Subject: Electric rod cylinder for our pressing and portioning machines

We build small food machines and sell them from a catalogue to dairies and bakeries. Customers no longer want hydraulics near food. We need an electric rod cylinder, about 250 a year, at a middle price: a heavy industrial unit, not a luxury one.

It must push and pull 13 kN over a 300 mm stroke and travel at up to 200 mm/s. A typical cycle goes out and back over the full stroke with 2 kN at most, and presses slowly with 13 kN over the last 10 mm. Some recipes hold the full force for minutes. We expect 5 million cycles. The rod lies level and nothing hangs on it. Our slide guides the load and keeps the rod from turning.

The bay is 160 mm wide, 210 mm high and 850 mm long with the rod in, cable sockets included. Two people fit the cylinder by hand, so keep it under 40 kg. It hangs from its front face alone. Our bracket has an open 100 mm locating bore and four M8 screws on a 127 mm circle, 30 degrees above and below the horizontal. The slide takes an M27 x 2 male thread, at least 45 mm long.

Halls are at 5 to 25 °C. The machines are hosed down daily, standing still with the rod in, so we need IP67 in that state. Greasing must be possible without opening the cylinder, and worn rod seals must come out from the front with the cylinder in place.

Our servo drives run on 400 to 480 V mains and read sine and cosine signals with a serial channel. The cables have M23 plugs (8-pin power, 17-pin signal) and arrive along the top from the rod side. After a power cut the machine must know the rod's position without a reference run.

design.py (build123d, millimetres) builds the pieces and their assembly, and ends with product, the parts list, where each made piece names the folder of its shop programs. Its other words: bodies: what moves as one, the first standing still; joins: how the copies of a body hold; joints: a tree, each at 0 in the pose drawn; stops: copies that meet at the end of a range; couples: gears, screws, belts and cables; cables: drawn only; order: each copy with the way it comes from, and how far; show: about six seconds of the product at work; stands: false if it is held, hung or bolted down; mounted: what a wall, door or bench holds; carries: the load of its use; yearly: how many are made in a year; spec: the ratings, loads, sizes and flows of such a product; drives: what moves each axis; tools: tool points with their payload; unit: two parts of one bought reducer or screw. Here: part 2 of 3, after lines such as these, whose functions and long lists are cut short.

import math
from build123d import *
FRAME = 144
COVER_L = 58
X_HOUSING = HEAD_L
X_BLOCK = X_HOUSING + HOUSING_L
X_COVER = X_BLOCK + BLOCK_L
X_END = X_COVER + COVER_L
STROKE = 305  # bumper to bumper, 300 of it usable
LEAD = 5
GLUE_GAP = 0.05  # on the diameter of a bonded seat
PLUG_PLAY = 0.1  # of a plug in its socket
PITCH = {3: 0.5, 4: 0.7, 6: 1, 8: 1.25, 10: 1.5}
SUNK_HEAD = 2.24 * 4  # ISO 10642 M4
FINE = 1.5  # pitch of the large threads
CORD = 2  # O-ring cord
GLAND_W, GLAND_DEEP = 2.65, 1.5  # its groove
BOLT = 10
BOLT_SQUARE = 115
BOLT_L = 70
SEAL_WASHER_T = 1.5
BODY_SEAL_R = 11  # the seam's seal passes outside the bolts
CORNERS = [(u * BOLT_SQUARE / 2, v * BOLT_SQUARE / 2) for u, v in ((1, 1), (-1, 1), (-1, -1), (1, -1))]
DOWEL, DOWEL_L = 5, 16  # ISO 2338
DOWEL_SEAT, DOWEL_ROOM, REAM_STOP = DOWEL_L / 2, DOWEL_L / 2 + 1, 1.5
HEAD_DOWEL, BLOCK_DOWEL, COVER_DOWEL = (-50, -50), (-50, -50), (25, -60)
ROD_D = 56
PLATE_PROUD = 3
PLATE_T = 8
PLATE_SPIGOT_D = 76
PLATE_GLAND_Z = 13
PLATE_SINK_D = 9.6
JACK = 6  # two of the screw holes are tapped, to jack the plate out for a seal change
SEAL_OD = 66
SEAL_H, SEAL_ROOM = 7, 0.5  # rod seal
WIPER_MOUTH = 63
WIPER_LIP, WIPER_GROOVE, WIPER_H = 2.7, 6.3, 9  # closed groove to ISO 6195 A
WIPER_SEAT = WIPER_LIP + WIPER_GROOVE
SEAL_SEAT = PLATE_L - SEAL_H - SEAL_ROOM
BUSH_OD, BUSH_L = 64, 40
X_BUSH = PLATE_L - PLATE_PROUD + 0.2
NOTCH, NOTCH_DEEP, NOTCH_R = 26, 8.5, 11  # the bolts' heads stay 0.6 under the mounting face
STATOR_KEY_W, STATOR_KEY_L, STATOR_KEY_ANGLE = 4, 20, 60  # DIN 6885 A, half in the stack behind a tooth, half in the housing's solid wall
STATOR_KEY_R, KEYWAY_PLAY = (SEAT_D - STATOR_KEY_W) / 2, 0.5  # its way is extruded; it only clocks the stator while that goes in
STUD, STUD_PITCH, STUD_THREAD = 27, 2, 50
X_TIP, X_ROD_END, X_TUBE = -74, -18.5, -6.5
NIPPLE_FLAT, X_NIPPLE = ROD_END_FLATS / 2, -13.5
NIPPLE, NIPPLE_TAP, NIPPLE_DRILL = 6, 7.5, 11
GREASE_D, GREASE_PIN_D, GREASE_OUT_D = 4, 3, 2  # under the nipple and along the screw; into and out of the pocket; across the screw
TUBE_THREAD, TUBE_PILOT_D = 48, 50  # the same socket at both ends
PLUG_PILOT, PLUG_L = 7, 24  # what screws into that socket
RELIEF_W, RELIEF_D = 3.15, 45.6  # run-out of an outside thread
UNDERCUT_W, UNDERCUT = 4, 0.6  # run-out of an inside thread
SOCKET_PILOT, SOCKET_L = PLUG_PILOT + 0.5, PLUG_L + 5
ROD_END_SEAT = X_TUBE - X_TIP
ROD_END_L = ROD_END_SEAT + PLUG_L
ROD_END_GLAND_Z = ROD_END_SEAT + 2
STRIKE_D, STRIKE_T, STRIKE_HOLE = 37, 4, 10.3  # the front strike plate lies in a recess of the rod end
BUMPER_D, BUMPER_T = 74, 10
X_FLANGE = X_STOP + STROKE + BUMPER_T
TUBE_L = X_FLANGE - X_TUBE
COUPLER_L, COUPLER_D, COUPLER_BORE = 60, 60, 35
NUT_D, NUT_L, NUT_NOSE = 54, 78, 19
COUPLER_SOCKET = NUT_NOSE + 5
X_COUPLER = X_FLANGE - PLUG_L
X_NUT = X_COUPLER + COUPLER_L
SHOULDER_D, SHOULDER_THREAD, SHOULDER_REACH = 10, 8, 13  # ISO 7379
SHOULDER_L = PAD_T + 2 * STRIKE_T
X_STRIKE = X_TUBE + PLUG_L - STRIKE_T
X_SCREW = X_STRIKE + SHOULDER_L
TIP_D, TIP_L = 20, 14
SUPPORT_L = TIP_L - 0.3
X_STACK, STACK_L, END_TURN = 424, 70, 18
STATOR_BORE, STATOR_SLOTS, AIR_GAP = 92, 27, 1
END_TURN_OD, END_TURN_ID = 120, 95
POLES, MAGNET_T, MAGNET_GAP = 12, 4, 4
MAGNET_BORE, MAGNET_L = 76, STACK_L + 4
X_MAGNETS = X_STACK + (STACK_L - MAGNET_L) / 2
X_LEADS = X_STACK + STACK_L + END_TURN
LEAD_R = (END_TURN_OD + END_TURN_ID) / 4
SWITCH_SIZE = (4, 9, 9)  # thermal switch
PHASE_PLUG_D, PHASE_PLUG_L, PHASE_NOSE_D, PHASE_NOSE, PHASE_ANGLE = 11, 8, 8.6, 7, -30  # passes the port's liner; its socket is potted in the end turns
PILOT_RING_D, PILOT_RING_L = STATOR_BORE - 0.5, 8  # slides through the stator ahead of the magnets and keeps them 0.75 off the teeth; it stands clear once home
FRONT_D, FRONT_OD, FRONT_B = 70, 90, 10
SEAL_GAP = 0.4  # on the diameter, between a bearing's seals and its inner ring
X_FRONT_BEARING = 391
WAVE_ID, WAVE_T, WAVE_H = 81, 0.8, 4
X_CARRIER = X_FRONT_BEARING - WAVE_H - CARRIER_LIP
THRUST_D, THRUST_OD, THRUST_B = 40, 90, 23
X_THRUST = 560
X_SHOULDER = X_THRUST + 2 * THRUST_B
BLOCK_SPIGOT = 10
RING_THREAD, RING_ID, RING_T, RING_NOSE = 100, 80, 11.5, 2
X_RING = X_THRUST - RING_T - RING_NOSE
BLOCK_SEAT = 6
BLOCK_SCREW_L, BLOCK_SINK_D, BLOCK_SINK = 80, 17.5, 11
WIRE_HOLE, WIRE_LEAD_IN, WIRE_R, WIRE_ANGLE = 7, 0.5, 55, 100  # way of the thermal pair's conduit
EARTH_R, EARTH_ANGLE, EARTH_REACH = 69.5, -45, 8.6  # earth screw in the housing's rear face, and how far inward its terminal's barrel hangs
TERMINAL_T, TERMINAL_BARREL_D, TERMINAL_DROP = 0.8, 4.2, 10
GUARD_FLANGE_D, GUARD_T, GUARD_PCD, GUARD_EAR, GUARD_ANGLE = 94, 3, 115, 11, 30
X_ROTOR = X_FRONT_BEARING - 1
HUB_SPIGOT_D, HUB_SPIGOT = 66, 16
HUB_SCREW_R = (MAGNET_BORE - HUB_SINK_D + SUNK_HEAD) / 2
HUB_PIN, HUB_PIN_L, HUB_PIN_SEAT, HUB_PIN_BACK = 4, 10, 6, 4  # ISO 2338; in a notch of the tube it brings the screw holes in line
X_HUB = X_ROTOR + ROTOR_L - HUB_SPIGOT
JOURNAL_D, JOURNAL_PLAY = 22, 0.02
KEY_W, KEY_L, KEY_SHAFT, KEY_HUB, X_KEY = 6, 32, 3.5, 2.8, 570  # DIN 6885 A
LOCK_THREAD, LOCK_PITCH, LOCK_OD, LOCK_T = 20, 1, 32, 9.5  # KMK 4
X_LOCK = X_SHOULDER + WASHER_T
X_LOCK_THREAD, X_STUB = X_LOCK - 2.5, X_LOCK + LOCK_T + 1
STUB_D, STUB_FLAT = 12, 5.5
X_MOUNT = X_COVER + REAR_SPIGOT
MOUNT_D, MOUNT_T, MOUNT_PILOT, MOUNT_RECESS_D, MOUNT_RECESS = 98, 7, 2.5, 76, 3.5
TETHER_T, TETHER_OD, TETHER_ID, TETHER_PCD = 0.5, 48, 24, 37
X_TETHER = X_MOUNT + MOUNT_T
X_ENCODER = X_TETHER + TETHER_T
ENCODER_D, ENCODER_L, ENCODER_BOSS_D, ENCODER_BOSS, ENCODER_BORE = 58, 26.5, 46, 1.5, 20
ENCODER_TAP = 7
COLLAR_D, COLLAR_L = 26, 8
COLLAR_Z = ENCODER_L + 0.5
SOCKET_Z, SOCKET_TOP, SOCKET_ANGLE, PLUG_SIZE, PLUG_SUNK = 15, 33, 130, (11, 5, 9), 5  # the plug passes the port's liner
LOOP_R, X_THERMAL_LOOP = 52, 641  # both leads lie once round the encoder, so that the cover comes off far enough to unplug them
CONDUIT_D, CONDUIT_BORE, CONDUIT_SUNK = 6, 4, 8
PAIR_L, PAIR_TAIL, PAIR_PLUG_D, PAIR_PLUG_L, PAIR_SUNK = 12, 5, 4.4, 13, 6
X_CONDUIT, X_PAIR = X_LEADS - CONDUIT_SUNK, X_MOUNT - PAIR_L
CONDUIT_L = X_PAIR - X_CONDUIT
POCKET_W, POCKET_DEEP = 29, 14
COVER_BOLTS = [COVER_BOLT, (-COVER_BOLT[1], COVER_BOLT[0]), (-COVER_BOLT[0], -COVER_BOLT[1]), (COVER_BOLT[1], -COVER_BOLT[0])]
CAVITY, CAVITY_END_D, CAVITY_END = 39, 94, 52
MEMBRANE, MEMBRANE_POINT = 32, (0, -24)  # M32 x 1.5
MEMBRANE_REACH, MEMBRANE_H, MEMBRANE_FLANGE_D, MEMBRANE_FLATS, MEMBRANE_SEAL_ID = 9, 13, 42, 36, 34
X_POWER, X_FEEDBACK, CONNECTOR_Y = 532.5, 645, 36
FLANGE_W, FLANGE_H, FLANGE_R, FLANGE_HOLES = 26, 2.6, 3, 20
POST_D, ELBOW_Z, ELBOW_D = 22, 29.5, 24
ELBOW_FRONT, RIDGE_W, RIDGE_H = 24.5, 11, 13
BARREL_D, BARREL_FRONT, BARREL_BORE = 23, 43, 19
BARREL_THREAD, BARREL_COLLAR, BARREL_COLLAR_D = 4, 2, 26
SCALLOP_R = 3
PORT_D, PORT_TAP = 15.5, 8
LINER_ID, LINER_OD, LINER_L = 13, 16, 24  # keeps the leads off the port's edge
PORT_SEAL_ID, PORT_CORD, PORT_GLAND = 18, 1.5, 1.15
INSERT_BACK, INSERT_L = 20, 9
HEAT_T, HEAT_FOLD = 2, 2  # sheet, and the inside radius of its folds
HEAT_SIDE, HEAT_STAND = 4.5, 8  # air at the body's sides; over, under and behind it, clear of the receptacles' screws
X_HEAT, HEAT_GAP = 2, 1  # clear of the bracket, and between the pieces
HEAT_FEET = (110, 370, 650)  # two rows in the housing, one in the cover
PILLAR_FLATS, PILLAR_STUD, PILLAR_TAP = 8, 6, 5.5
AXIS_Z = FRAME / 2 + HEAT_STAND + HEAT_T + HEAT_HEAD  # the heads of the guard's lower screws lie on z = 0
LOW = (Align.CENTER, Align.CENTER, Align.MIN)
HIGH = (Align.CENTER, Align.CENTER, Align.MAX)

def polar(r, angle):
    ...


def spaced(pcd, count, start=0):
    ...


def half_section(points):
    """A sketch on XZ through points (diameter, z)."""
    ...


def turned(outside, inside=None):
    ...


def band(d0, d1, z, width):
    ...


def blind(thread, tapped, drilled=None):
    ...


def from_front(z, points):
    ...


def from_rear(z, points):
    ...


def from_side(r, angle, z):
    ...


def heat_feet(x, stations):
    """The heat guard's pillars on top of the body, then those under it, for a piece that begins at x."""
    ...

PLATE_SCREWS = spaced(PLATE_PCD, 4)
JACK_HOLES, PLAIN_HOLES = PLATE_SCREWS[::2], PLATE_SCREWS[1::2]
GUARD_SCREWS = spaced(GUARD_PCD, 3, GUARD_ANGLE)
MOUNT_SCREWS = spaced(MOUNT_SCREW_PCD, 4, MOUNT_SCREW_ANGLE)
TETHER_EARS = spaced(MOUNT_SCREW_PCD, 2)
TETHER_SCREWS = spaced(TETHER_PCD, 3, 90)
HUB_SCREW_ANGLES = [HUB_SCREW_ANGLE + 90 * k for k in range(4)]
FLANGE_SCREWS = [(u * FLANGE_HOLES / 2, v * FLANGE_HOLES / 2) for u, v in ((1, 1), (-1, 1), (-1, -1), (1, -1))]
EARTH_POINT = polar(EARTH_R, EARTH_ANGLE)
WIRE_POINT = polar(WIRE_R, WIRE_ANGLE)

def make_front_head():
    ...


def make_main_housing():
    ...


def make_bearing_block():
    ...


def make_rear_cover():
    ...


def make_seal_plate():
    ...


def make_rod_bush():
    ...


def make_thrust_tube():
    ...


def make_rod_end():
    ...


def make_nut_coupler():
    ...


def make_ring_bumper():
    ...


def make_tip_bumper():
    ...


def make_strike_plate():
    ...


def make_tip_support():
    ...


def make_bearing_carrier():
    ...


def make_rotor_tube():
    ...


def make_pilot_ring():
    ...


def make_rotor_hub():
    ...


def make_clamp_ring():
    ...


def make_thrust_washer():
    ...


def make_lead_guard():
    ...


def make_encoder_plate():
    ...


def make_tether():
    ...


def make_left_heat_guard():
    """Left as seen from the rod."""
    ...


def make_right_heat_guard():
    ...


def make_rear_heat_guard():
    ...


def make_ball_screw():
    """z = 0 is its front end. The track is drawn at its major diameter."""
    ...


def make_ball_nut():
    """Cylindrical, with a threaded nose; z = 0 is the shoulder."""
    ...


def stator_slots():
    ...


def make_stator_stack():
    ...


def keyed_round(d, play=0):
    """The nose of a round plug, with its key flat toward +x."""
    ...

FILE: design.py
def make_stator_winding():
    slots, rear = stator_slots(), STACK_L + END_TURN
    socket = Location((*polar(LEAD_R, PHASE_ANGLE), rear), PHASE_ANGLE) * keyed_round(PHASE_NOSE_D, PLUG_PLAY)
    with BuildPart() as winding:
        for z in (-END_TURN, STACK_L):
            revolve(band(END_TURN_ID, END_TURN_OD, z, END_TURN), Axis.Z)
        fillet(winding.edges().group_by(Axis.Z)[0] + winding.edges().group_by(Axis.Z)[-1], 1.5)
        extrude(slots, amount=STACK_L)
        with Locations(Location((*WIRE_POINT, rear), WIRE_ANGLE)):
            Box(SWITCH_SIZE[0] + 0.1, SWITCH_SIZE[1] + 0.1, CONDUIT_SUNK + SWITCH_SIZE[2], align=HIGH, mode=Mode.SUBTRACT)
            Cylinder((CONDUIT_D + GLUE_GAP) / 2, CONDUIT_SUNK, align=HIGH, mode=Mode.SUBTRACT)
        extrude(socket, amount=-PHASE_NOSE, mode=Mode.SUBTRACT)
    return winding.part


def make_phase_plug():
    """z = 0 is its shoulder."""
    nose = keyed_round(PHASE_NOSE_D)
    with BuildPart() as plug:
        extrude(nose, amount=-PHASE_NOSE)
        chamfer(plug.edges().group_by(Axis.Z)[0], 0.5)
        revolve(turned([(PHASE_PLUG_D, 0), (PHASE_PLUG_D, PHASE_PLUG_L, 0.8)]), Axis.Z)
    return plug.part


def make_thermal_switch():
    with BuildPart() as switch:
        Box(*SWITCH_SIZE, align=HIGH)
        fillet(switch.edges().filter_by(Axis.Z), 1)
    return switch.part


def make_magnet_ring():
    outer = STATOR_BORE - 2 * AIR_GAP
    with BuildPart() as ring:
        revolve(turned([(outer, 0, 0.5), (outer, MAGNET_L, 0.5)], [(MAGNET_BORE, 0, 0.5), (MAGNET_BORE, MAGNET_L, 0.5)]), Axis.Z)
        with PolarLocations(outer / 2, POLES):
            Box(2 * MAGNET_T, MAGNET_GAP, MAGNET_L, align=LOW, mode=Mode.SUBTRACT)  # between the segments
    return ring.part


def race(bore, outer, width, ball, is_outer, angular):
    """One ring of a ball bearing; an angular one has a low shoulder, the outer ring's at z = 0. The outer ring carries two gap seals."""
    pitch, edge = (bore + outer) / 2, 0.05 * width
    side = 1 if is_outer else -1
    seat, high, low = outer if is_outer else bore, pitch + side * 0.55 * ball, pitch + side * (0.9 if angular else 0.55) * ball
    first, last = (low, high) if is_outer else (high, low)
    track = [(first, 0), (first, width / 2), (last, width / 2), (last, width)] if angular else [(first, 0), (last, width)]
    with BuildPart() as ring:
        revolve(turned([(seat, 0, edge), (seat, width, edge)], track), Axis.Z)
        with Locations((0, 0, width / 2)):
            Torus(pitch / 2, 0.502 * ball, mode=Mode.SUBTRACT)
        if is_outer:
            for z, shoulder in ((edge, first), (width - 2 * edge, last)):
                revolve(band(shoulder - (high + low - 2 * pitch) + SEAL_GAP, shoulder + edge, z, edge), Axis.Z)
    return ring.part


def ball_set(bore, outer, width, ball, count):
    pitch = (bore + outer) / 2
    with BuildPart() as balls:
        revolve(band(pitch - 0.3 * ball, pitch + 0.3 * ball, width / 2 - 0.2 * ball, 0.4 * ball), Axis.Z)  # cage
        with Locations((0, 0, width / 2)):
            with PolarLocations(pitch / 2, count):
                Sphere(ball / 2)
    return balls.part


THRUST = (THRUST_D, THRUST_OD, THRUST_B, 15)  # bore, outside, width, ball
FRONT = (FRONT_D, FRONT_OD, FRONT_B, 5.5)


def make_thrust_outer_ring():
    return race(*THRUST, True, True)


def make_thrust_inner_ring():
    return race(*THRUST, False, True)


def make_thrust_balls():
    return ball_set(*THRUST, 12)


def make_front_outer_ring():
    return race(*FRONT, True, False)


def make_front_inner_ring():
    return race(*FRONT, False, False)


def make_front_balls():
    return ball_set(*FRONT, 24)


def make_wave_spring():
    wave = (WAVE_H - WAVE_T) / 2
    rims = [Edge.make_spline([(*polar(d / 2, a), wave + wave * math.cos(math.radians(4 * a))) for a in range(0, 360, 9)], periodic=True) for d in (WAVE_ID, FRONT_OD - 1)]
    with BuildPart() as spring:
        extrude(Face.make_surface_from_curves(*rims), amount=WAVE_T, dir=(0, 0, 1))
    return spring.part


def make_locknut():
    with BuildPart() as nut:
        revolve(turned([(LOCK_OD, 0, 2), (LOCK_OD, LOCK_T, 0.5)], [(LOCK_THREAD, 0), (LOCK_THREAD, LOCK_T)]), Axis.Z)
        with PolarLocations(LOCK_OD / 2, 4):
            Box(4, 4, LOCK_T, align=LOW, mode=Mode.SUBTRACT)
    return nut.part


def parallel_key(width, length):
    with BuildPart() as key:
        with BuildSketch():
            SlotOverall(length, width)
        extrude(amount=width)
        chamfer(key.edges().group_by(Axis.Z)[0] + key.edges().group_by(Axis.Z)[-1], 0.05 * width)
    return key.part


def make_key():
    return parallel_key(KEY_W, KEY_L)


def make_stator_key():
    return parallel_key(STATOR_KEY_W, STATOR_KEY_L)


def make_thermal_plug():
    """z = 0 is its shoulder."""
    nose = keyed_round(PAIR_PLUG_D)
    with BuildPart() as plug:
        extrude(nose, amount=-PAIR_SUNK)
        chamfer(plug.edges().group_by(Axis.Z)[0], 0.3)
        revolve(turned([(CONDUIT_D, 0), (CONDUIT_D, PAIR_PLUG_L - PAIR_SUNK, 0.5)]), Axis.Z)
    return plug.part


def make_thermal_socket():
    """z = 0 is the shoulder that sits on the conduit."""
    mouth = Plane.XY.offset(PAIR_L) * keyed_round(PAIR_PLUG_D, PLUG_PLAY)
    tail = CONDUIT_BORE - GLUE_GAP
    with BuildPart() as socket:
        revolve(turned([(tail, -PAIR_TAIL, 0.3), (tail, 0), (CONDUIT_D, 0), (CONDUIT_D, PAIR_L, (0.4, 1.5))]), Axis.Z)
        extrude(mouth, amount=-PAIR_SUNK, mode=Mode.SUBTRACT)
    return socket.part


def plug_outline(play=0):
    with BuildSketch() as outline:
        Rectangle(PLUG_SIZE[1] + play, PLUG_SIZE[0] + play)
        with Locations((PLUG_SIZE[1] / 2, 0)):
            Rectangle(2 + play, 3 + play)  # key
    return outline.sketch


def make_encoder_case():
    socket, screw_hole = from_side(SOCKET_TOP, SOCKET_ANGLE, SOCKET_Z), blind(3, ENCODER_TAP)
    mouth = socket * plug_outline(PLUG_PLAY)
    with BuildPart() as case:
        revolve(turned([(ENCODER_BOSS_D, 0), (ENCODER_BOSS_D, ENCODER_BOSS), (ENCODER_D, ENCODER_BOSS, 0.5), (ENCODER_D, ENCODER_L, 2)],
                       [(ENCODER_BORE, 0), (ENCODER_BORE, ENCODER_L)]), Axis.Z)
        with Locations(socket):
            Box(PLUG_SIZE[1] + 5, PLUG_SIZE[0] + 3, 8, align=HIGH)
        extrude(mouth, amount=-PLUG_SUNK, mode=Mode.SUBTRACT)
        with Locations(*from_front(0, TETHER_SCREWS)):
            add(screw_hole, mode=Mode.SUBTRACT)
    return case.part


def make_encoder_shaft():
    with BuildPart() as shaft:
        revolve(turned([(ENCODER_BORE - 0.1, 0), (ENCODER_BORE - 0.1, COLLAR_Z), (COLLAR_D, COLLAR_Z), (COLLAR_D, COLLAR_Z + COLLAR_L, 0.5)],
                       [(STUB_D, 0, 0.5), (STUB_D, COLLAR_Z + COLLAR_L)]), Axis.Z)
        with Locations(from_side(COLLAR_D / 2, 90, COLLAR_Z + COLLAR_L / 2)):
            Hole(4 / 2, COLLAR_D / 2)  # tapped M4
    return shaft.part


def make_encoder_plug():
    outline = plug_outline()
    with BuildPart() as plug:
        extrude(outline, amount=PLUG_SIZE[2])
    return plug.part


def elbow_shell(keys):
    """Flange on z = 0, mouth toward -x."""
    with BuildPart() as shell:
        with BuildSketch(Plane.YZ.offset(-ELBOW_FRONT)):  # round body under a flat ridge
            with Locations((0, ELBOW_Z)):
                Circle(ELBOW_D / 2)
            Polygon((-ELBOW_D / 2 + 2, ELBOW_Z + 6), (ELBOW_D / 2 - 2, ELBOW_Z + 6), (RIDGE_W / 2, ELBOW_Z + RIDGE_H), (-RIDGE_W / 2, ELBOW_Z + RIDGE_H), align=None)
        extrude(amount=2 * ELBOW_FRONT)
        with BuildSketch():  # its back is rounded about the post
            Circle(ELBOW_D / 2 + 0.3)
            Rectangle(BARREL_FRONT, ELBOW_D + 0.6, align=(Align.MAX, Align.CENTER))
        extrude(amount=ELBOW_Z + 2 * RIDGE_H, mode=Mode.INTERSECT)
        Cylinder(POST_D / 2, ELBOW_Z, align=LOW)
        mouth = Plane(origin=(-BARREL_FRONT, 0, ELBOW_Z), x_dir=(0, 1, 0), z_dir=(1, 0, 0))
        reach = BARREL_FRONT - ELBOW_FRONT
        barrel = turned([(BARREL_D, 0, 0.8), (BARREL_D, BARREL_THREAD), (BARREL_D + 1.5, BARREL_THREAD, 0.7), (BARREL_D + 1.5, reach - BARREL_COLLAR),
                         (BARREL_COLLAR_D, reach - BARREL_COLLAR, 0.5), (BARREL_COLLAR_D, reach)])
        revolve(mouth * barrel, Axis(mouth.origin, mouth.z_dir))
        with Locations(*FLANGE_SCREWS):  # scallops let a driver down to the screws
            Cylinder(SCALLOP_R, ELBOW_Z + RIDGE_H, align=LOW, mode=Mode.SUBTRACT)
        with BuildSketch():
            RectangleRounded(FLANGE_W, FLANGE_W, FLANGE_R)
            with Locations(*FLANGE_SCREWS):
                Circle(1.6, mode=Mode.SUBTRACT)
        extrude(amount=FLANGE_H)
        revolve(band(PORT_SEAL_ID - 0.5, PORT_SEAL_ID + 3.5, 0, PORT_GLAND), Axis.Z, mode=Mode.SUBTRACT)
        with Locations(mouth):
            Cylinder(BARREL_BORE / 2, BARREL_FRONT - INSERT_BACK, align=LOW, mode=Mode.SUBTRACT)
            with PolarLocations(BARREL_BORE / 2, keys, 90):
                Box(2, 1.8, BARREL_FRONT - INSERT_BACK - INSERT_L, align=LOW)  # keys for the plug
        Cylinder(PORT_D / 2, ELBOW_Z, align=LOW, mode=Mode.SUBTRACT)
        with BuildSketch(Plane.XZ):  # room for the leads to turn
            Polygon((-INSERT_BACK, ELBOW_Z - 6), (-9, ELBOW_Z - 7), (-4, ELBOW_Z - 14), (6, ELBOW_Z - 14), (6, ELBOW_Z + 7), (-INSERT_BACK, ELBOW_Z + 7), align=None)
        extrude(amount=6, both=True, mode=Mode.SUBTRACT)
    return shell.part


def make_power_connector():
    return elbow_shell(5)


def make_feedback_connector():
    return elbow_shell(1)


def pin_insert(pins, reach):
    """z = 0 is its back, the pins point to +z."""
    with BuildPart() as insert:
        Cylinder(BARREL_BORE / 2, INSERT_L, align=LOW)
        for d, points in pins:
            with Locations(*from_rear(INSERT_L, points)):
                Cylinder(d / 2, reach, align=LOW)
    return insert.part


def make_power_insert():
    return pin_insert([(2, [polar(5.5, a) for a in (20, 90, 160)] + [(0, 0)]), (1, [polar(6, a) for a in (215, 252, 288, 325)])], 12)


def make_feedback_insert():
    return pin_insert([(1, spaced(13, 11, 15) + spaced(6.6, 5) + [(0, 0)])], 5)


def make_ring_terminal():
    """The ring lies on z = 0; the tongue runs toward +x and bends down into the barrel."""
    leg = EARTH_REACH - TERMINAL_BARREL_D / 2
    with BuildPart() as terminal:
        with BuildSketch(Plane.XZ):
            with BuildLine():
                FilletPolyline((0, 0), (leg, 0), (leg, -3), radius=0.8)
                FilletPolyline((0, TERMINAL_T), (leg + TERMINAL_T, TERMINAL_T), (leg + TERMINAL_T, -3), radius=0.8 + TERMINAL_T)
                Line((0, 0), (0, TERMINAL_T))
                Line((leg, -3), (leg + TERMINAL_T, -3))
            make_face()
        extrude(amount=1.2, both=True)
        Cylinder(4.25, TERMINAL_T, align=LOW)
        Hole(2.15)
        with BuildSketch(Plane.XY.offset(-2)):  # crimp barrel
            with Locations((EARTH_REACH + 0.05, 0)):
                Circle(TERMINAL_BARREL_D / 2)
                Circle(1.35, mode=Mode.SUBTRACT)
        extrude(amount=2 - TERMINAL_DROP)
    return terminal.part


def make_membrane_vent():
    """z = 0 is the face that seals. The membrane closes the bore; the air leaves it by slots under the cap."""
    with BuildPart() as vent:
        revolve(turned([(MEMBRANE, -MEMBRANE_REACH, 1), (MEMBRANE, 0), (MEMBRANE_FLANGE_D, 0), (MEMBRANE_FLANGE_D, 3, 0.5),
                        (MEMBRANE_FLATS - 1, 3), (MEMBRANE_FLATS - 1, MEMBRANE_H, 1.5)]), Axis.Z)
        with BuildSketch(Plane.XY.offset(3)):
            RegularPolygon(MEMBRANE_FLATS / 2, 6, major_radius=False)
        extrude(amount=5)
        revolve(band(MEMBRANE_SEAL_ID - 0.6, MEMBRANE_SEAL_ID - 0.6 + 2 * GLAND_W, 0, GLAND_DEEP), Axis.Z, mode=Mode.SUBTRACT)
        with Locations(*from_front(-MEMBRANE_REACH, [(0, 0)])):
            Hole(MEMBRANE / 2 - 3, MEMBRANE_REACH + 8)
        with Locations((0, 0, 8.5)):
            with PolarLocations(0, 3):
                Box(MEMBRANE_FLATS, 9, 2, align=LOW, mode=Mode.SUBTRACT)
    return vent.part


def make_wiper():
    """z = 0 is its seat; the lip points to -z."""
    with BuildPart() as wiper:
        revolve(half_section([(SEAL_OD, 0), (SEAL_OD, -WIPER_GROOVE), (WIPER_MOUTH - 0.4, -WIPER_GROOVE), (ROD_D + 2, -WIPER_H), (ROD_D - 1.2, -WIPER_H),
                              (ROD_D + 1.5, -WIPER_H / 2), (ROD_D + 1.5, 0)]), Axis.Z)
    return wiper.part


def make_rod_seal():
    middle = (ROD_D + SEAL_OD) / 2
    with BuildPart() as seal:
        revolve(half_section([(ROD_D + 0.6, 0), (SEAL_OD - 0.6, 0), (SEAL_OD + 1.2, SEAL_H - 1.2), (SEAL_OD - 0.6, SEAL_H), (middle + 2, SEAL_H), (middle, SEAL_H / 2),
                              (middle - 2, SEAL_H), (ROD_D + 0.6, SEAL_H), (ROD_D - 1.2, SEAL_H - 1.2)]), Axis.Z)
    return seal.part


def o_ring(bore, cord=CORD):
    with BuildPart() as ring:
        Torus((bore + cord) / 2, cord / 2)
    return ring.part


def make_body_seal():
    side = BOLT_SQUARE + 2 * BODY_SEAL_R
    with BuildSketch() as course:
        RectangleRounded(side, side, BODY_SEAL_R)
    path = course.wire()
    with BuildPart() as seal:
        with BuildSketch(Plane(origin=path @ 0, z_dir=path % 0)):
            Circle(CORD / 2)
        sweep(path=path)
    return seal.part


def make_grease_nipple():
    with BuildPart() as nipple:
        revolve(half_section([(0, -5.5), (4.8, -5.5), (NIPPLE, -4.9), (NIPPLE, 3), (4.9, 4.4), (4.9, 5.8), (6.5, 6.8), (6.5, 7.9), (3.2, 10.5), (0, 10.5)]), Axis.Z)
        with BuildSketch():
            RegularPolygon(3.5, 6, major_radius=False)
        extrude(amount=3)
        with Locations((0, 0, -5.5)):
            Cylinder(1.25, 8.5, align=LOW, mode=Mode.SUBTRACT)
    return nipple.part


def washer(bore, outer, thick):
    with BuildPart() as disc:
        revolve(band(bore, outer, 0, thick), Axis.Z)
    return disc.part


def socket_screw(d, length, head, key, deep):
    """head: its outline (diameter, z), from the shank up."""
    with BuildPart() as screw:
        revolve(half_section([(0, -length), (0.8 * d, -length), (d, 0.1 * d - length), *head, (0, head[-1][1])]), Axis.Z)
        with BuildSketch(Plane.XY.offset(head[-1][1])):
            RegularPolygon(key / 2, 6, major_radius=False)
        extrude(amount=-deep, mode=Mode.SUBTRACT)
    return screw.part


def cap_screw(d, length):
    head, key = {3: (5.5, 2.5), 4: (7, 3), 10: (16, 8)}[d]
    return socket_screw(d, length, [(d, 0), (head, 0), (head, 0.9 * d), (head - 0.18 * d, d)], key, 0.55 * d)


def sunk_screw(d, length):
    return socket_screw(d, length, [(d, -0.62 * d), (2.24 * d, 0)], 2.5, 0.44 * d)


def button_screw(d, length):
    return socket_screw(d, length, [(d, 0), (1.9 * d, 0), (1.9 * d, 0.1 * d), (1.6 * d, d / 3), (0.93 * d, 0.55 * d)], {3: 2, 4: 2.5}[d], 0.37 * d)


def make_set_screw():
    return socket_screw(4, 6, [(4, 0)], 2, 2)


def make_shoulder_screw():
    blank = socket_screw(SHOULDER_THREAD, SHOULDER_REACH, [(SHOULDER_THREAD, 0), (SHOULDER_D, 0), (SHOULDER_D, SHOULDER_L), (16, SHOULDER_L), (16, SHOULDER_L + 6.4), (14.8, SHOULDER_L + 7)], 5, 4.2)
    with BuildPart() as screw:
        add(blank)
        Hole(GREASE_PIN_D / 2)
    return screw.part


def make_hex_bolt():
    with BuildPart() as bolt:
        with BuildSketch():
            RegularPolygon(8, 6, major_radius=False)
        extrude(amount=6.4)
        revolve(half_section([(0, 0), (19, 0), (19, 5.4), (15.6, 6.4), (0, 6.4)]), Axis.Z, mode=Mode.INTERSECT)
        revolve(turned([(BOLT, -BOLT_L, 0.6), (BOLT, 0)]), Axis.Z)
    return bolt.part


def make_heat_guard_pillar():
    """z = 0 is its foot."""
    screw_hole = blind(4, PILLAR_TAP, PILLAR_TAP + 0.5)
    with BuildPart() as pillar:
        with BuildSketch():
            RegularPolygon(PILLAR_FLATS / 2, 6, major_radius=False)
        extrude(amount=HEAT_STAND)
        revolve(turned([(4, -PILLAR_STUD, 0.5), (4, 0)]), Axis.Z)
        with Locations((0, 0, HEAT_STAND)):
            add(screw_hole, mode=Mode.SUBTRACT)
    return pillar.part


def dowel_pin(d, length):
    with BuildPart() as pin:
        revolve(turned([(d, 0, 0.5), (d, length, 0.5)]), Axis.Z)
    return pin.part


def at(x):
    """The place of a coaxial piece whose z = 0 lies x behind the mounting face."""
    return Plane(origin=(x, 0, AXIS_Z), x_dir=(0, 1, 0), z_dir=(1, 0, 0)).location


if __name__ == "__main__":
    hex_bolt, seal_washer, body_seal, dowel = make_hex_bolt(), washer(10.7, 16, SEAL_WASHER_T), make_body_seal(), dowel_pin(DOWEL, DOWEL_L)
    block_screw, plate_screw, hub_screw = cap_screw(BOLT, BLOCK_SCREW_L), sunk_screw(4, 16), sunk_screw(4, 12)
    guard_screw, mount_screw, flange_screw, tether_screw = cap_screw(4, 12), cap_screw(4, 16), cap_screw(3, 8), button_screw(3, 6)
    strike_plate, port_seal = make_strike_plate(), o_ring(PORT_SEAL_ID, PORT_CORD)
    thrust_outer, thrust_inner, thrust_balls = make_thrust_outer_ring(), make_thrust_inner_ring(), make_thrust_balls()
    back_to_back = [at(X_THRUST), at(X_SHOULDER) * Rot(180, 0, 0)]
    washer_seats = [at(0) * p for p in from_front(NOTCH_DEEP, CORNERS) + from_rear(X_END - POCKET_DEEP, COVER_BOLTS)]
    ports = [Pos(X_POWER, CONNECTOR_Y, AXIS_Z + FRAME / 2), Pos(X_FEEDBACK, -CONNECTOR_Y, AXIS_Z + FRAME / 2)]
    insert = Plane(origin=(-INSERT_BACK, 0, ELBOW_Z), x_dir=(0, -1, 0), z_dir=(-1, 0, 0)).location
    liner = washer(LINER_ID, LINER_OD, LINER_L)
    earth = at(X_BLOCK) * Location(EARTH_POINT, EARTH_ANGLE + 180)
    vent = at(X_END) * Pos(*MEMBRANE_POINT)
    heat_seats = [at(0) * p for p in heat_feet(0, HEAT_FEET) + from_rear(X_END, CORNERS)]
    pillar, heat_screw = make_heat_guard_pillar(), button_screw(4, 6)
    assembly = Compound(children=[
        at(X_HOUSING) * make_main_housing(),  # Main housing-1
        at(0) * make_front_head(),  # Front head-1
        at(X_BLOCK) * make_bearing_block(),  # Bearing block-1
        at(X_COVER) * make_rear_cover(),  # Rear cover-1
        *[at(x) * body_seal for x in (X_HOUSING - GLAND_DEEP / 2, X_BLOCK + GLAND_DEEP / 2, X_COVER + GLAND_DEEP / 2)],  # Body seal
        *[at(x - DOWEL_SEAT) * Pos(*p) * dowel for x, p in ((X_HOUSING, HEAD_DOWEL), (X_BLOCK, BLOCK_DOWEL), (X_COVER, COVER_DOWEL))],  # Dowel
        *[seat * seal_washer for seat in washer_seats],  # Sealing washer
        *[seat * Pos(0, 0, SEAL_WASHER_T) * hex_bolt for seat in washer_seats],  # Hexagon bolt
        *[at(X_COVER) * p * block_screw for p in from_rear(-BLOCK_SINK, CORNERS)],  # Block screw
        at(X_BUSH) * make_rod_bush(),  # Rod bush-1
        at(-PLATE_PROUD) * make_seal_plate(),  # Seal plate-1
        at(WIPER_SEAT - PLATE_PROUD) * make_wiper(),  # Wiper-1
        at(SEAL_SEAT - PLATE_PROUD) * make_rod_seal(),  # Rod seal-1
        at(PLATE_GLAND_Z + GLAND_W / 2 - PLATE_PROUD) * o_ring(PLATE_SPIGOT_D - 2 * GLAND_DEEP),  # Plate seal-1
        *[at(-PLATE_PROUD) * p * plate_screw for p in from_front((PLATE_SINK_D - SUNK_HEAD) / 2, PLATE_SCREWS)],  # Plate screw
        at(X_TUBE) * make_thrust_tube(),  # Thrust tube-1
        at(X_TIP) * make_rod_end(),  # Rod end-1
        at(X_TIP + ROD_END_GLAND_Z + GLAND_W / 2) * o_ring(TUBE_PILOT_D - 2 * GLAND_DEEP),  # Rod end seal-1
        Pos(X_NIPPLE, 0, AXIS_Z + NIPPLE_FLAT) * make_grease_nipple(),  # Grease nipple-1
        at(X_FLANGE - BUMPER_T) * make_ring_bumper(),  # Ring bumper-1
        at(X_COUPLER) * make_nut_coupler(),  # Nut coupler-1
        at(X_NUT) * make_ball_nut(),  # Ball nut-1
        at(X_SCREW) * make_ball_screw(),  # Ball screw-1
        at(X_SCREW + (TIP_L - SUPPORT_L) / 2) * make_tip_support(),  # Tip support-1
        *[at(x) * strike_plate for x in (X_SCREW - STRIKE_T, X_STRIKE)],  # Strike plate
        at(X_STRIKE + STRIKE_T) * make_tip_bumper(),  # Tip bumper-1
        at(X_SCREW) * Rot(180, 0, 0) * make_shoulder_screw(),  # Shoulder screw-1
        at(X_KEY) * from_side(JOURNAL_D / 2 - KEY_SHAFT, 0, 0) * make_key(),  # Key-1
        at(X_ROTOR) * make_rotor_tube(),  # Rotor tube-1
        at(X_HUB) * make_rotor_hub(),  # Rotor hub-1
        *[at(X_HUB) * from_side(HUB_SCREW_R, a, HUB_SPIGOT / 2) * hub_screw for a in HUB_SCREW_ANGLES],  # Hub screw
        at(X_HUB) * from_side(HUB_SPIGOT_D / 2 - HUB_PIN_SEAT, 90, HUB_SPIGOT - HUB_PIN_BACK) * dowel_pin(HUB_PIN, HUB_PIN_L),  # Hub pin-1
        at(X_MAGNETS) * make_magnet_ring(),  # Magnet ring-1
        at(X_MAGNETS - PILOT_RING_L) * make_pilot_ring(),  # Pilot ring-1
        at(X_STACK) * make_stator_stack(),  # Stator stack-1
        at(X_STACK) * from_side(STATOR_KEY_R, STATOR_KEY_ANGLE, STACK_L / 2) * make_stator_key(),  # Stator key-1
        at(X_STACK) * make_stator_winding(),  # Stator winding-1
        at(X_CONDUIT) * Location(WIRE_POINT, WIRE_ANGLE) * make_thermal_switch(),  # Thermal switch-1
        at(X_CONDUIT) * Pos(*WIRE_POINT) * washer(CONDUIT_BORE, CONDUIT_D, CONDUIT_L),  # Conduit-1
        at(X_LEADS) * Location(polar(LEAD_R, PHASE_ANGLE), PHASE_ANGLE) * make_phase_plug(),  # Phase plug-1
        at(X_CARRIER) * make_bearing_carrier(),  # Bearing carrier-1
        at(X_FRONT_BEARING - WAVE_H) * make_wave_spring(),  # Wave spring-1
        at(X_FRONT_BEARING) * make_front_outer_ring(),  # Front bearing outer ring-1
        at(X_FRONT_BEARING) * make_front_inner_ring(),  # Front bearing inner ring-1
        at(X_FRONT_BEARING) * make_front_balls(),  # Front bearing balls-1
        *[p * thrust_outer for p in back_to_back],  # Thrust bearing outer ring
        *[p * thrust_inner for p in back_to_back],  # Thrust bearing inner ring
        *[p * thrust_balls for p in back_to_back],  # Thrust bearing balls
        at(X_RING) * make_clamp_ring(),  # Clamp ring-1
        at(X_SHOULDER) * make_thrust_washer(),  # Thrust washer-1
        at(X_LOCK) * make_locknut(),  # Locknut-1
        at(X_BLOCK - BLOCK_SPIGOT) * make_lead_guard(),  # Lead guard-1
        *[at(X_BLOCK) * p * guard_screw for p in from_front(-BLOCK_SPIGOT - GUARD_T, GUARD_SCREWS)],  # Guard screw
        earth * make_ring_terminal(),  # Earth terminal-1
        earth * Pos(0, 0, TERMINAL_T) * washer(4.3, 9, 0.8),  # Earth washer-1
        earth * Pos(0, 0, TERMINAL_T + 0.8) * washer(4.1, 7.6, 0.9),  # Earth spring washer-1
        earth * Pos(0, 0, TERMINAL_T + 1.7) * cap_screw(4, 10),  # Earth screw-1
        at(X_MOUNT) * make_encoder_plate(),  # Encoder plate-1
        *[at(X_MOUNT) * p * mount_screw for p in from_rear(MOUNT_T, MOUNT_SCREWS)],  # Encoder plate screw
        at(X_TETHER) * make_tether(),  # Tether-1
        *[at(X_TETHER) * p * tether_screw for p in from_front(0, TETHER_SCREWS) + from_rear(TETHER_T, TETHER_EARS)],  # Tether screw
        at(X_ENCODER) * make_encoder_case(),  # Encoder case-1
        at(X_ENCODER) * make_encoder_shaft(),  # Encoder shaft-1
        at(X_ENCODER) * from_side(STUB_FLAT + 6, 90, COLLAR_Z + COLLAR_L / 2) * make_set_screw(),  # Encoder set screw-1
        at(X_ENCODER) * from_side(SOCKET_TOP - PLUG_SUNK, SOCKET_ANGLE, SOCKET_Z) * make_encoder_plug(),  # Encoder plug-1
        at(X_PAIR + PAIR_L) * Pos(*WIRE_POINT) * make_thermal_plug(),  # Thermal plug-1
        at(X_PAIR) * Pos(*WIRE_POINT) * make_thermal_socket(),  # Thermal socket-1
        vent * make_membrane_vent(),  # Membrane vent-1
        vent * Pos(0, 0, GLAND_DEEP / 2) * o_ring(MEMBRANE_SEAL_ID),  # Vent seal-1
        *[p * Pos(0, 0, -LINER_L) * liner for p in ports],  # Port liner
        ports[0] * make_power_connector(),  # Power connector-1
        ports[0] * insert * make_power_insert(),  # Power insert-1
        ports[1] * make_feedback_connector(),  # Feedback connector-1
        ports[1] * insert * make_feedback_insert(),  # Feedback insert-1
        *[p * Pos(0, 0, PORT_GLAND / 2) * port_seal for p in ports],  # Connector seal
        *[p * Pos(u, v, FLANGE_H) * flange_screw for p in ports for u, v in FLANGE_SCREWS],  # Connector screw
        at(X_HEAT) * make_left_heat_guard(),  # Left heat guard-1
        at(X_HEAT) * make_right_heat_guard(),  # Right heat guard-1
        at(X_END + HEAT_STAND) * make_rear_heat_guard(),  # Rear heat guard-1
        *[seat * pillar for seat in heat_seats],  # Heat guard pillar
        *[seat * Pos(0, 0, HEAT_STAND + HEAT_T) * heat_screw for seat in heat_seats],  # Heat guard screw
    ])


def made(name, material, finish, **more):
    return {name: {"folder": name.lower().replace(" ", "_"), "material": material, "finish": finish, **more}}


def bought(name, what, material=None, finish=None, grams=None, **more):
    return {name: {key: value for key, value in {"bought": what, "material": material, "finish": finish, "grams": grams, **more}.items() if value}}


def thread(male, d, pitch, start, end):
    """start and end: a height on the axis, or a point."""
    start, end = (list(p) if isinstance(p, tuple) else [0, 0, p] for p in (start, end))
    return {"male": male, "d": d, "pitch": pitch, "from": start, "to": end}


def copies(name, last, first=1):
    return [f"{name}-{k}" for k in range(first, last + 1)]


def bearing(name, k):
    return [f"{name} bearing {part}-{k}" for part in ("outer ring", "inner ring", "balls")]


def put(names, way=None, travel=None):
    return {"put": [names] if isinstance(names, str) else names, **({"from": list(way), "travel": travel} if way else {})}


def radial(angle):
    return (0, *polar(1, angle))


def point(x, y, z, way):
    """A point of a cable; z counts from the centreline."""
    return ["frame", [x, y, AXIS_Z + z], list(way)]


def to_insert(x, y, dx, dy, dz):
    """Up through a port and forward to the back of its insert."""
    top = FRAME / 2 + ELBOW_Z + dz
    return [point(x + dx, y + dy, FRAME / 2 - LINER_L + 5, UP), point(x + dx, y + dy, top - 14, UP), point(x + dx - 14, y + dy, top, AHEAD), point(x - INSERT_BACK, y + dy, top, AHEAD)]


def service_loop(x, start):
    return [point(x, *polar(LOOP_R, a), radial(a - 90)) for a in (start, 0, -60, -120, -180)]


def from_port(x, r, start):
    """Round the room behind the stator, from the angle start to the power port."""
    return [point(x, *polar(r, a), radial(a + 90)) for a in (start, 5, 35)]


def phase_lead(dx, dr):
    """dx and dr: its place in the bundle."""
    r, x = LEAD_R + dr, X_POWER + PHASE_BUNDLE + dx
    bend = X_POWER + PHASE_BUNDLE - X_LEADS - PHASE_PLUG_L
    return [point(X_LEADS + PHASE_PLUG_L, *polar(r, PHASE_ANGLE - math.degrees(dx / r)), BEHIND), *from_port(x, r, PHASE_ANGLE + math.degrees(bend / r)),
            *to_insert(X_POWER, CONNECTOR_Y, PHASE_BUNDLE + dx, dr, PHASE_BUNDLE + dx)]


def lock(screws, part):
    """Thread locker on what turns or shakes."""
    return [[screw, part, "glue"] for screw in screws]


AHEAD, BEHIND, UP = (-1, 0, 0), (1, 0, 0), (0, 0, 1)
AL, WHITE, STAINLESS = "aluminium 6061-T6", "white paint", "stainless steel"
MOTOR = f"frameless servo motor 130 x 70, bore 76, {STATOR_SLOTS} slots, {POLES} poles of N42SH, with keyway and potted 3-pin socket, 460 V, 12.5 N m, 7 A, 2400 rpm, peak 25 N m at 15 A"
SCREW = "ball screw and cylindrical nut 32 x 5, eight circuits, with wiper, thread 490 long, ends machined, grease bore 4, 34 kN"
B7308 = "angular contact ball bearing 7308 BE-2RZ, 40 x 90 x 23, sealed and greased for life, matched back to back, 46 kN"
B6814 = "deep groove ball bearing 6814-2RZ, 70 x 90 x 10, sealed and greased for life, 12 kN"
ENCODER = "multi-turn absolute encoder 58, hollow shaft 12, 1024 sine and cosine periods, 4096 turns, 7 to 12 V"
POWER = "M23 angled power receptacle, 8 pins, 630 V, 30 A, IP67"
FEEDBACK = "M23 angled signal receptacle, 17 pins, 125 V, 3.6 A, IP67"
PHASES = (("red", -1.7, 0), ("black", 0.85, 1.5), ("blue", 0.85, -1.5))
PHASE_BUNDLE, EARTH_LEAD = -2, 2.5  # from the port's centre toward the rear

product = {
    "name": "Electric rod cylinder, 144 mm frame, 300 mm stroke",
    "yearly": 250,
    "pieces": {
        **made("Main housing", "aluminium 6063-T6", WHITE),
        **made("Front head", AL, WHITE),
        **made("Bearing block", AL, WHITE, threads=[thread(False, RING_THREAD, FINE, -BLOCK_SPIGOT, BLOCK_SEAT - UNDERCUT_W)]),
        **made("Rear cover", AL, WHITE, threads=[thread(False, MEMBRANE, FINE, (*MEMBRANE_POINT, COVER_L), (*MEMBRANE_POINT, CAVITY_END))]),
        **made("Seal plate", "stainless steel 316", STAINLESS, threads=[thread(False, JACK, PITCH[JACK], (u, v, (PLATE_SINK_D - JACK) / 2), (u, v, PLATE_T)) for u, v in JACK_HOLES]),
        **made("Rod bush", "acetal (POM)", "#c9a26b plastic"),  # the self-lubricating bearing grade, filled with PTFE

        **made("Thrust tube", "stainless steel 316", "chrome", threads=[thread(False, TUBE_THREAD, FINE, SOCKET_PILOT, SOCKET_L - UNDERCUT_W),
                                                                       thread(False, TUBE_THREAD, FINE, TUBE_L - SOCKET_PILOT, TUBE_L - SOCKET_L + UNDERCUT_W)]),
        **made("Rod end", "stainless steel 316", STAINLESS, threads=[thread(True, STUD, STUD_PITCH, 0, STUD_THREAD),
                                                                    thread(True, TUBE_THREAD, FINE, ROD_END_L, ROD_END_SEAT + PLUG_PILOT + RELIEF_W)]),
        **made("Nut coupler", "steel C45", "blackened steel", threads=[thread(True, TUBE_THREAD, FINE, 0, PLUG_L - PLUG_PILOT - RELIEF_W),
                                                                      thread(False, TUBE_THREAD, FINE, COUPLER_L, COUPLER_L - COUPLER_SOCKET + UNDERCUT_W)]),
        **made("Ring bumper", "TPU", "#d8b880 plastic"),
        **made("Tip bumper", "TPU", "#d8b880 plastic"),
        **made("Strike plate", "wear steel 450 HB", "blackened steel"),
        **made("Tip support", "acetal (POM)", "white plastic"),
        **made("Bearing carrier", AL, "aluminium"),
        **made("Rotor tube", "structural steel S355", "bright steel"),
        **made("Rotor hub", "alloy steel 42CrMo4", "bright steel"),
        **made("Clamp ring", "steel C45", "blackened steel", threads=[thread(True, RING_THREAD, FINE, 0, RING_T)]),
        **made("Thrust washer", "alloy steel 42CrMo4", "blackened steel"),
        **made("Lead guard", "PA12", "grey plastic"),
        **made("Left heat guard", "aluminium 5754", WHITE),
        **made("Right heat guard", "aluminium 5754", WHITE),
        **made("Rear heat guard", "aluminium 5754", WHITE),
        **made("Encoder plate", AL, "aluminium"),
        **made("Tether", "stainless spring steel 301", STAINLESS, flexible=True),
        **made("Pilot ring", AL, "aluminium"),
        **bought("Stator stack", MOTOR, "laminated electrical steel M270-35A", "steel", 2700),
        **bought("Stator winding", MOTOR, "copper, potted", "copper", 1300),
        **bought("Magnet ring", MOTOR, "steel ring with neodymium magnets", "nickel", 950),
        **bought("Thermal switch", "winding thermal switch 140 C, opens when hot, 250 V, 2.5 A", "PBT", "white plastic", 1),
        **bought("Ball screw", SCREW, "bearing steel", "bright steel", 3050, threads=[
            thread(True, LOCK_THREAD, LOCK_PITCH, X_LOCK_THREAD - X_SCREW, X_STUB - X_SCREW), thread(False, SHOULDER_THREAD, PITCH[SHOULDER_THREAD], 0, SHOULDER_REACH + 3)]),
        **bought("Ball nut", SCREW, "bearing steel", "grey steel", 1000, threads=[thread(True, TUBE_THREAD, FINE, -NUT_NOSE, 0)]),
        **bought("Thrust bearing outer ring", B7308, "bearing steel", "ground steel", 280),
        **bought("Thrust bearing inner ring", B7308, "bearing steel", "ground steel", 170),
        **bought("Thrust bearing balls", B7308, "steel balls in a brass cage", "bright steel", 180),
        **bought("Front bearing outer ring", B6814, "bearing steel", "ground steel", 62),
        **bought("Front bearing inner ring", B6814, "bearing steel", "ground steel", 55),
        **bought("Front bearing balls", B6814, "steel balls in a steel cage", "bright steel", 20),
        **bought("Wave spring", "wave spring washer for bearing 6814, 89 x 81 x 0.8, 7 high when free, 150 N", "spring steel", "bright steel", 7),
        **bought("Locknut", "shaft lock nut KMK 4, M20x1, with locking insert", "steel", "bright steel", 30, threads=[thread(False, LOCK_THREAD, LOCK_PITCH, 0, LOCK_T)]),
        **bought("Key", "parallel key DIN6885 A 6 x 6 x 32, steel C45", "steel C45", "bright steel", 8.7),
        **bought("Stator key", "parallel key DIN6885 A 4 x 4 x 20, steel C45", "steel C45", "bright steel", 2.4),
        **bought("Shoulder screw", "vented shoulder screw 10 x 16, M8, ISO 7379, 12.9, bore 3", "alloy steel 12.9", "blackened steel", 23,
                 threads=[thread(True, SHOULDER_THREAD, PITCH[SHOULDER_THREAD], 0, -SHOULDER_REACH)]),
        **bought("Encoder case", ENCODER, "aluminium", "dark red paint", 140, threads=[thread(False, 3, PITCH[3], (u, v, 0), (u, v, ENCODER_TAP)) for u, v in TETHER_SCREWS]),
        **bought("Encoder shaft", ENCODER, STAINLESS, STAINLESS, 60,
                 threads=[thread(False, 4, PITCH[4], (0, COLLAR_D / 2, COLLAR_Z + COLLAR_L / 2), (0, STUB_D / 2, COLLAR_Z + COLLAR_L / 2))]),
        **bought("Encoder plug", "keyed crimp plug, 8 pins, 50 V, 1 A", "PA6", "white plastic", 1),
        **bought("Thermal plug", "round keyed crimp plug 6 mm, 2 pins, 60 V, 2 A", "PA6", "white plastic", 0.4),
        **bought("Thermal socket", "round keyed crimp socket 6 mm, 2 pins, 60 V, 2 A", "PA6", "white plastic", 0.4),
        **bought("Phase plug", "round keyed crimp plug 11 mm, 3 pins, 630 V, 16 A", "PBT", "black plastic", 3),
        **bought("Conduit", f"glass-epoxy tube {CONDUIT_BORE} x {CONDUIT_D}, cut {CONDUIT_L} long", "glass-epoxy laminate", "#b8c48a plastic", 3.2),
        **bought("Membrane vent", "screw-in membrane vent M32 x 1.5, IP67, 16 l/min at 12 mbar", "PC", "light grey plastic", 14,
                 threads=[thread(True, MEMBRANE, FINE, -MEMBRANE_REACH, 0)]),
        **bought("Vent seal", f"ORING {MEMBRANE_SEAL_ID}x{CORD}", "rubber FKM"),
        **bought("Port liner", "silicone tube 13 x 16, cut 24 long", "silicone", "#b5482f rubber", 2),
        **bought("Power connector", POWER, "zinc", "nickel", 85),
        **bought("Power insert", POWER, "PBT with brass pins", "light grey plastic", 10),
        **bought("Feedback connector", FEEDBACK, "zinc", "nickel", 85),
        **bought("Feedback insert", FEEDBACK, "PBT with brass pins", "light grey plastic", 8),
        **bought("Earth terminal", "crimp ring terminal M4, bare, angled, 1.5-2.5 mm2", "copper, tinned", "tin", 0.8),
        **bought("Wiper", "rod wiper 56 x 66 x 6.3, ISO 6195 A, polyurethane", "polyurethane rubber, 93 shore A", "light grey plastic", 9),
        **bought("Rod seal", "rod seal 56 x 66 x 7, polyurethane u-cup", "polyurethane rubber, 93 shore A", "blue", 7),
        **bought("Body seal", "O-ring 166 x 2, food-grade FKM", "rubber FKM", "black rubber", 3),
        **bought("Plate seal", "ORING 73x2", "rubber FKM"),
        **bought("Rod end seal", "ORING 47x2", "rubber FKM"),
        **bought("Connector seal", "ORING 18x1.5", "rubber FKM"),
        **bought("Sealing washer", "bonded seal M10, self-centring, 10.7 x 16 x 1.5, stainless and FKM", STAINLESS, STAINLESS, 1),
        **bought("Grease nipple", "grease nipple M6, DIN 71412 A, straight, stainless", STAINLESS, STAINLESS, 3, threads=[thread(True, NIPPLE, PITCH[NIPPLE], -5.5, 0)]),
        **bought("Hexagon bolt", f"ISO4017 M{BOLT}x{BOLT_L}", STAINLESS, STAINLESS),
        **bought("Dowel", f"ISO2338 {DOWEL}x{DOWEL_L}"),
        **bought("Hub pin", f"ISO2338 {HUB_PIN}x{HUB_PIN_L}"),
        **bought("Block screw", f"ISO4762 M{BOLT}x{BLOCK_SCREW_L}"),
        **bought("Plate screw", "ISO10642 M4x16", STAINLESS, STAINLESS),
        **bought("Hub screw", "ISO10642 M4x12"),
        **bought("Guard screw", "ISO4762 M4x12"),
        **bought("Earth screw", "ISO4762 M4x10"),
        **bought("Earth washer", "ISO7089 M4"),
        **bought("Earth spring washer", "spring lock washer M4, DIN 127 B, 4.1 x 7.6 x 0.9", "zinc steel", "zinc steel", 0.2),
        **bought("Encoder plate screw", "ISO4762 M4x16"),
        **bought("Tether screw", "ISO7380 M3x6"),
        **bought("Encoder set screw", "ISO4026 M4x6"),
        **bought("Connector screw", "ISO4762 M3x8", STAINLESS, STAINLESS),
        **bought("Heat guard pillar", "hexagon pillar M4 x 8, 8 across flats, stud 6 long, stainless", STAINLESS, STAINLESS, 3.5,
                 threads=[thread(True, 4, PITCH[4], -PILLAR_STUD, 0), thread(False, 4, PITCH[4], HEAT_STAND, HEAT_STAND - PILLAR_TAP)]),
        **bought("Heat guard screw", "ISO7380 M4x6", STAINLESS, STAINLESS),
    },
    "bodies": {
        "frame": ["Main housing-1"],
        "rod": ["Thrust tube-1", "Rod end-1", "Rod end seal-1", "Grease nipple-1", "Ring bumper-1", "Nut coupler-1", "Ball nut-1"],
        "rotor": ["Rotor tube-1", "Rotor hub-1", *copies("Hub screw", 4), "Hub pin-1", "Magnet ring-1", "Pilot ring-1", "Ball screw-1", "Key-1", "Tip support-1", *copies("Strike plate", 2),
                  "Tip bumper-1", "Shoulder screw-1", "Thrust washer-1", "Locknut-1", *bearing("Front", 1)[1:], *bearing("Thrust", 1)[1:], *bearing("Thrust", 2)[1:],
                  "Encoder shaft-1", "Encoder set screw-1"],
    },
    "joins": [
        ["Dowel-1", "Main housing-1", "press"],
        ["Dowel-2", "Main housing-1", "press"],
        ["Dowel-3", "Bearing block-1", "press"],
        ["Rod bush-1", "Front head-1", "press"],
        ["Bearing carrier-1", "Main housing-1", "glue"],
        ["Stator stack-1", "Main housing-1", "press"],  # shrunk in, with the housing at 160 C
        ["Stator key-1", "Stator stack-1", "glue"],
        ["Thermal switch-1", "Stator winding-1", "glue"],  # potted in the end turns
        ["Conduit-1", "Stator winding-1", "glue"],
        ["Thermal socket-1", "Conduit-1", "glue"],
        ["Hub pin-1", "Rotor hub-1", "press"],
        ["Rotor hub-1", "Rotor tube-1", "glue"],
        ["Magnet ring-1", "Rotor tube-1", "glue"],
        ["Pilot ring-1", "Rotor tube-1", "press"],  # shrunk on at 130 C, over a film of retaining compound
        ["Front bearing inner ring-1", "Rotor tube-1", "press"],
        ["Thrust bearing inner ring-1", "Rotor hub-1", "press"],
        ["Thrust bearing inner ring-2", "Rotor hub-1", "press"],
        ["Ring bumper-1", "Thrust tube-1", "press"],  # stretched on, and captive between coupler and head
        ["Port liner-1", "Main housing-1", "press"],
        ["Port liner-2", "Rear cover-1", "press"],
        ["Encoder plug-1", "Encoder case-1", "press"],  # its contacts and a friction latch hold it
        ["Phase plug-1", "Stator winding-1", "press"],  # likewise
        ["Thermal plug-1", "Thermal socket-1", "press"],  # likewise
        *lock(["Rod end-1", "Nut coupler-1"], "Thrust tube-1"),
        *lock(["Ball nut-1"], "Nut coupler-1"),
        *lock(["Shoulder screw-1"], "Ball screw-1"),
        *lock(copies("Hub screw", 4), "Rotor hub-1"),
        *lock(["Clamp ring-1", *copies("Guard screw", 3)], "Bearing block-1"),
        *lock(["Encoder set screw-1"], "Encoder shaft-1"),
        *lock(copies("Tether screw", 3), "Encoder case-1"),
        *lock(copies("Tether screw", 5, 4), "Encoder plate-1"),
    ],
    "joints": [
        {"name": "rod", "type": "slide", "on": "frame", "moves": "rod", "at": [X_BUSH + BUSH_L / 2, 0, AXIS_Z], "axis": AHEAD, "range": [0, STROKE]},
        {"name": "rotor", "type": "hinge", "on": "frame", "moves": "rotor", "at": [X_THRUST + THRUST_B, 0, AXIS_Z], "axis": BEHIND},
    ],
    "couples": [{"follows": "rotor", "drive": "rod", "ratio": 360 / LEAD, "between": ["Ball screw-1", "Ball nut-1"], "unit": True}],
    # The bumpers are for setting up and greasing, at creep speed and reduced current; at working speed the drive's limits stop the rod before them.
    # The strike plate rubs on the rod end in grease, so that even the motor's rated torque presses the tip pad with only 5 kN, 5 MPa.
    "stops": [
        {"joint": "rod", "at": 0, "between": ["Rod end-1", "Strike plate-2"]},
        {"joint": "rod", "at": STROKE, "between": ["Ring bumper-1", "Front head-1"]},
    ],
    # 12.5 N m, less 0.5 for the bearings, give 13.5 kN at the nut through a 5 mm lead at 90%; seal and wiper take up to 0.4 kN, which leaves 13.1 kN at the rod end.
    # The motor's peak torque speeds up and stops the rotor; the drive limits the thrust to 13.3 kN at the rod end to protect the screw. 2400 rpm give 200 mm/s.
    # Duty: the body sheds 300 W at 80 C, reckoned without the heat guard. That allows full thrust without a break at low speed, full speed up to 4 kN, or both for 40% of the time; the drive's thermal model keeps to it.
    "drives": [{"joint": "rod", "by": ["Stator stack-1", "Magnet ring-1"], "rated": 13500, "peak": 13700, "speed": 200, "brake": False}],
    "tools": [{"on": "Rod end-1", "at": [X_TIP, 0, AXIS_Z], "payload_kg": 1335}],
    # Motor rail: an outside servo drive with its fuses, on 400 to 480 V mains, 7 A rms and 15 A peak, by the power receptacle (30 A), three 1.5 mm2 leads and the phase plug (16 A) to the winding.
    # Earth: from the same receptacle to a ring terminal with a screw of its own in the main housing; its seat and the seams' faces are left bare of paint.
    # Encoder rail: 7 to 12 V, 0.1 A from the drive, by the feedback receptacle and an 8-core lead (supply, sine, cosine, data) to the encoder's plug.
    # Thermal switch: a sleeved pair through the conduit, by a plug under the cover, to the feedback receptacle and the drive's motor-temperature input.
    # Stop button: a category 1 stop by the outside drive. It brakes with 25 N m, from full speed in 0.05 s and 5 mm, and then cuts the motor by its two-channel
    # safe-torque-off input. On a mains loss or a trip it brakes by shorting the winding through resistors. This version has no holding brake, and the screw can be driven backwards.
    "cables": [
        *[{"d": 2.6, "finish": f"{colour} plastic", "through": phase_lead(dx, dr)} for colour, dx, dr in PHASES],
        {"d": 2.6, "finish": "green plastic", "through": [
            point(X_BLOCK - TERMINAL_DROP, *polar(EARTH_R - EARTH_REACH, EARTH_ANGLE), AHEAD), *from_port(X_POWER + EARTH_LEAD, LEAD_R + 3, EARTH_ANGLE + 12),
            *to_insert(X_POWER, CONNECTOR_Y, EARTH_LEAD, 0, EARTH_LEAD)]},
        {"d": 2.6, "finish": "white plastic", "through": [point(X_CONDUIT, *WIRE_POINT, BEHIND), point(X_PAIR - PAIR_TAIL, *WIRE_POINT, BEHIND)]},
        {"d": 2.6, "finish": "white plastic", "through": [
            point(X_PAIR + PAIR_L + PAIR_PLUG_L - PAIR_SUNK, *WIRE_POINT, BEHIND), point(X_THERMAL_LOOP, *polar(WIRE_R, WIRE_ANGLE - 9), radial(WIRE_ANGLE - 99)),
            *service_loop(X_THERMAL_LOOP, 45), *to_insert(X_FEEDBACK, -CONNECTOR_Y, -2, -3, -2)]},
        {"d": 4, "finish": "grey plastic", "through": [
            point(X_ENCODER + SOCKET_Z, *polar(SOCKET_TOP - PLUG_SUNK + PLUG_SIZE[2], SOCKET_ANGLE), radial(SOCKET_ANGLE)),
            point(X_ENCODER + SOCKET_Z, *polar(48.2, 123), radial(74)), point(X_ENCODER + SOCKET_Z, *polar(LOOP_R + 0.5, 110), radial(20)),
            *service_loop(X_ENCODER + SOCKET_Z, 60), *to_insert(X_FEEDBACK, -CONNECTOR_Y, 2.5, 1.5, 2)]},
    ],
    "order": [
        put("Main housing-1"),
        put("Dowel-1", AHEAD, 20),
        put("Dowel-2", BEHIND, 20),
        put("Bearing carrier-1", BEHIND, 200),
        put("Wave spring-1", BEHIND, 200),
        {"group": "stator", "steps": [
            put(["Stator stack-1", "Stator winding-1"]), put("Thermal switch-1", BEHIND, 30), put("Conduit-1", BEHIND, 20), put("Thermal socket-1", BEHIND, 20),
            put("Stator key-1", radial(STATOR_KEY_ANGLE), 20)]},
        put("@stator", BEHIND, 180),
        # The power receptacle comes with its leads, phase plug and ring terminal; they go down the port, and are fitted through the housing's open rear
        put("Port liner-1", UP, 30),
        put("Connector seal-1", UP, 20),
        put(["Power connector-1", "Power insert-1"], UP, 30),
        put(copies("Connector screw", 4), UP, 60),
        put("Phase plug-1", BEHIND, 60),
        put("Earth terminal-1", BEHIND, 20),
        put("Earth washer-1", BEHIND, 20),
        put("Earth spring washer-1", BEHIND, 20),
        put("Earth screw-1", BEHIND, 20),
        {"group": "head", "steps": [put("Front head-1"), put("Rod bush-1", AHEAD, 70), put("Body seal-1", BEHIND, 20)]},
        put("@head", AHEAD, 30),
        put(copies("Sealing washer", 4), AHEAD, 20),
        put(copies("Hexagon bolt", 4), AHEAD, 90),
        {"group": "hub", "steps": [put("Rotor hub-1"), put("Hub pin-1", UP, 20)]},
        {"group": "rotor", "steps": [
            put("Rotor tube-1"), put("@hub", BEHIND, 30), *[put(f"Hub screw-{k + 1}", radial(a), 20) for k, a in enumerate(HUB_SCREW_ANGLES)],
            put("Magnet ring-1", AHEAD, 120), put("Pilot ring-1", AHEAD, 40), put(bearing("Front", 1), AHEAD, 20)]},
        {"group": "rod end", "steps": [put("Rod end-1"), put("Rod end seal-1", BEHIND, 30)]},
        {"group": "tube", "steps": [put("Thrust tube-1"), put("Ring bumper-1", BEHIND, 20), put("@rod end", AHEAD, 40)]},  # both threads are tightened on the screw, between the flats of rod end and coupler
        {"group": "screw", "steps": [
            put(["Ball screw-1", "Ball nut-1"]), put("Nut coupler-1", AHEAD, 400), put("Tip support-1", AHEAD, 30), put("Strike plate-1", AHEAD, 20),
            put("Tip bumper-1", AHEAD, 20), put("Strike plate-2", AHEAD, 20), put("Shoulder screw-1", AHEAD, 40), put("@tube", AHEAD, 400), put("Key-1", radial(0), 20)]},
        {"group": "drive", "steps": [
            put("Bearing block-1"), put("Dowel-3", BEHIND, 20), put(bearing("Thrust", 2), AHEAD, 70), put(bearing("Thrust", 1), AHEAD, 50), put("Clamp ring-1", AHEAD, 30),
            put("Lead guard-1", AHEAD, 20), put(copies("Guard screw", 3), AHEAD, 50), put("Body seal-2", AHEAD, 50), put("@rotor", AHEAD, 110), put("@screw", AHEAD, 300),
            put("Thrust washer-1", BEHIND, 80), put("Locknut-1", BEHIND, 70)]},
        # No lead is fast to this group. Its rod is run out 30 mm first, so that the bush guides it before the pilot ring and then the magnets enter the stator
        put("@drive", BEHIND, 720),
        put(copies("Block screw", 4), BEHIND, 100),
        {"group": "cartridge", "steps": [put("Seal plate-1"), put("Wiper-1", AHEAD, 20), put("Rod seal-1", BEHIND, 20), put("Plate seal-1", BEHIND, 20)]},
        put("@cartridge", AHEAD, 100),
        put(copies("Plate screw", 4), AHEAD, 30),
        put("Grease nipple-1", UP, 20),
        put("Encoder plate-1", BEHIND, 60),
        put(copies("Encoder plate screw", 4), BEHIND, 30),
        {"group": "encoder", "steps": [put(["Encoder case-1", "Encoder shaft-1"]), put("Tether-1", AHEAD, 20), put(copies("Tether screw", 3), AHEAD, 20)]},
        put("@encoder", BEHIND, 50),
        put(copies("Tether screw", 5, 4), BEHIND, 40),
        put("Encoder set screw-1", UP, 20),
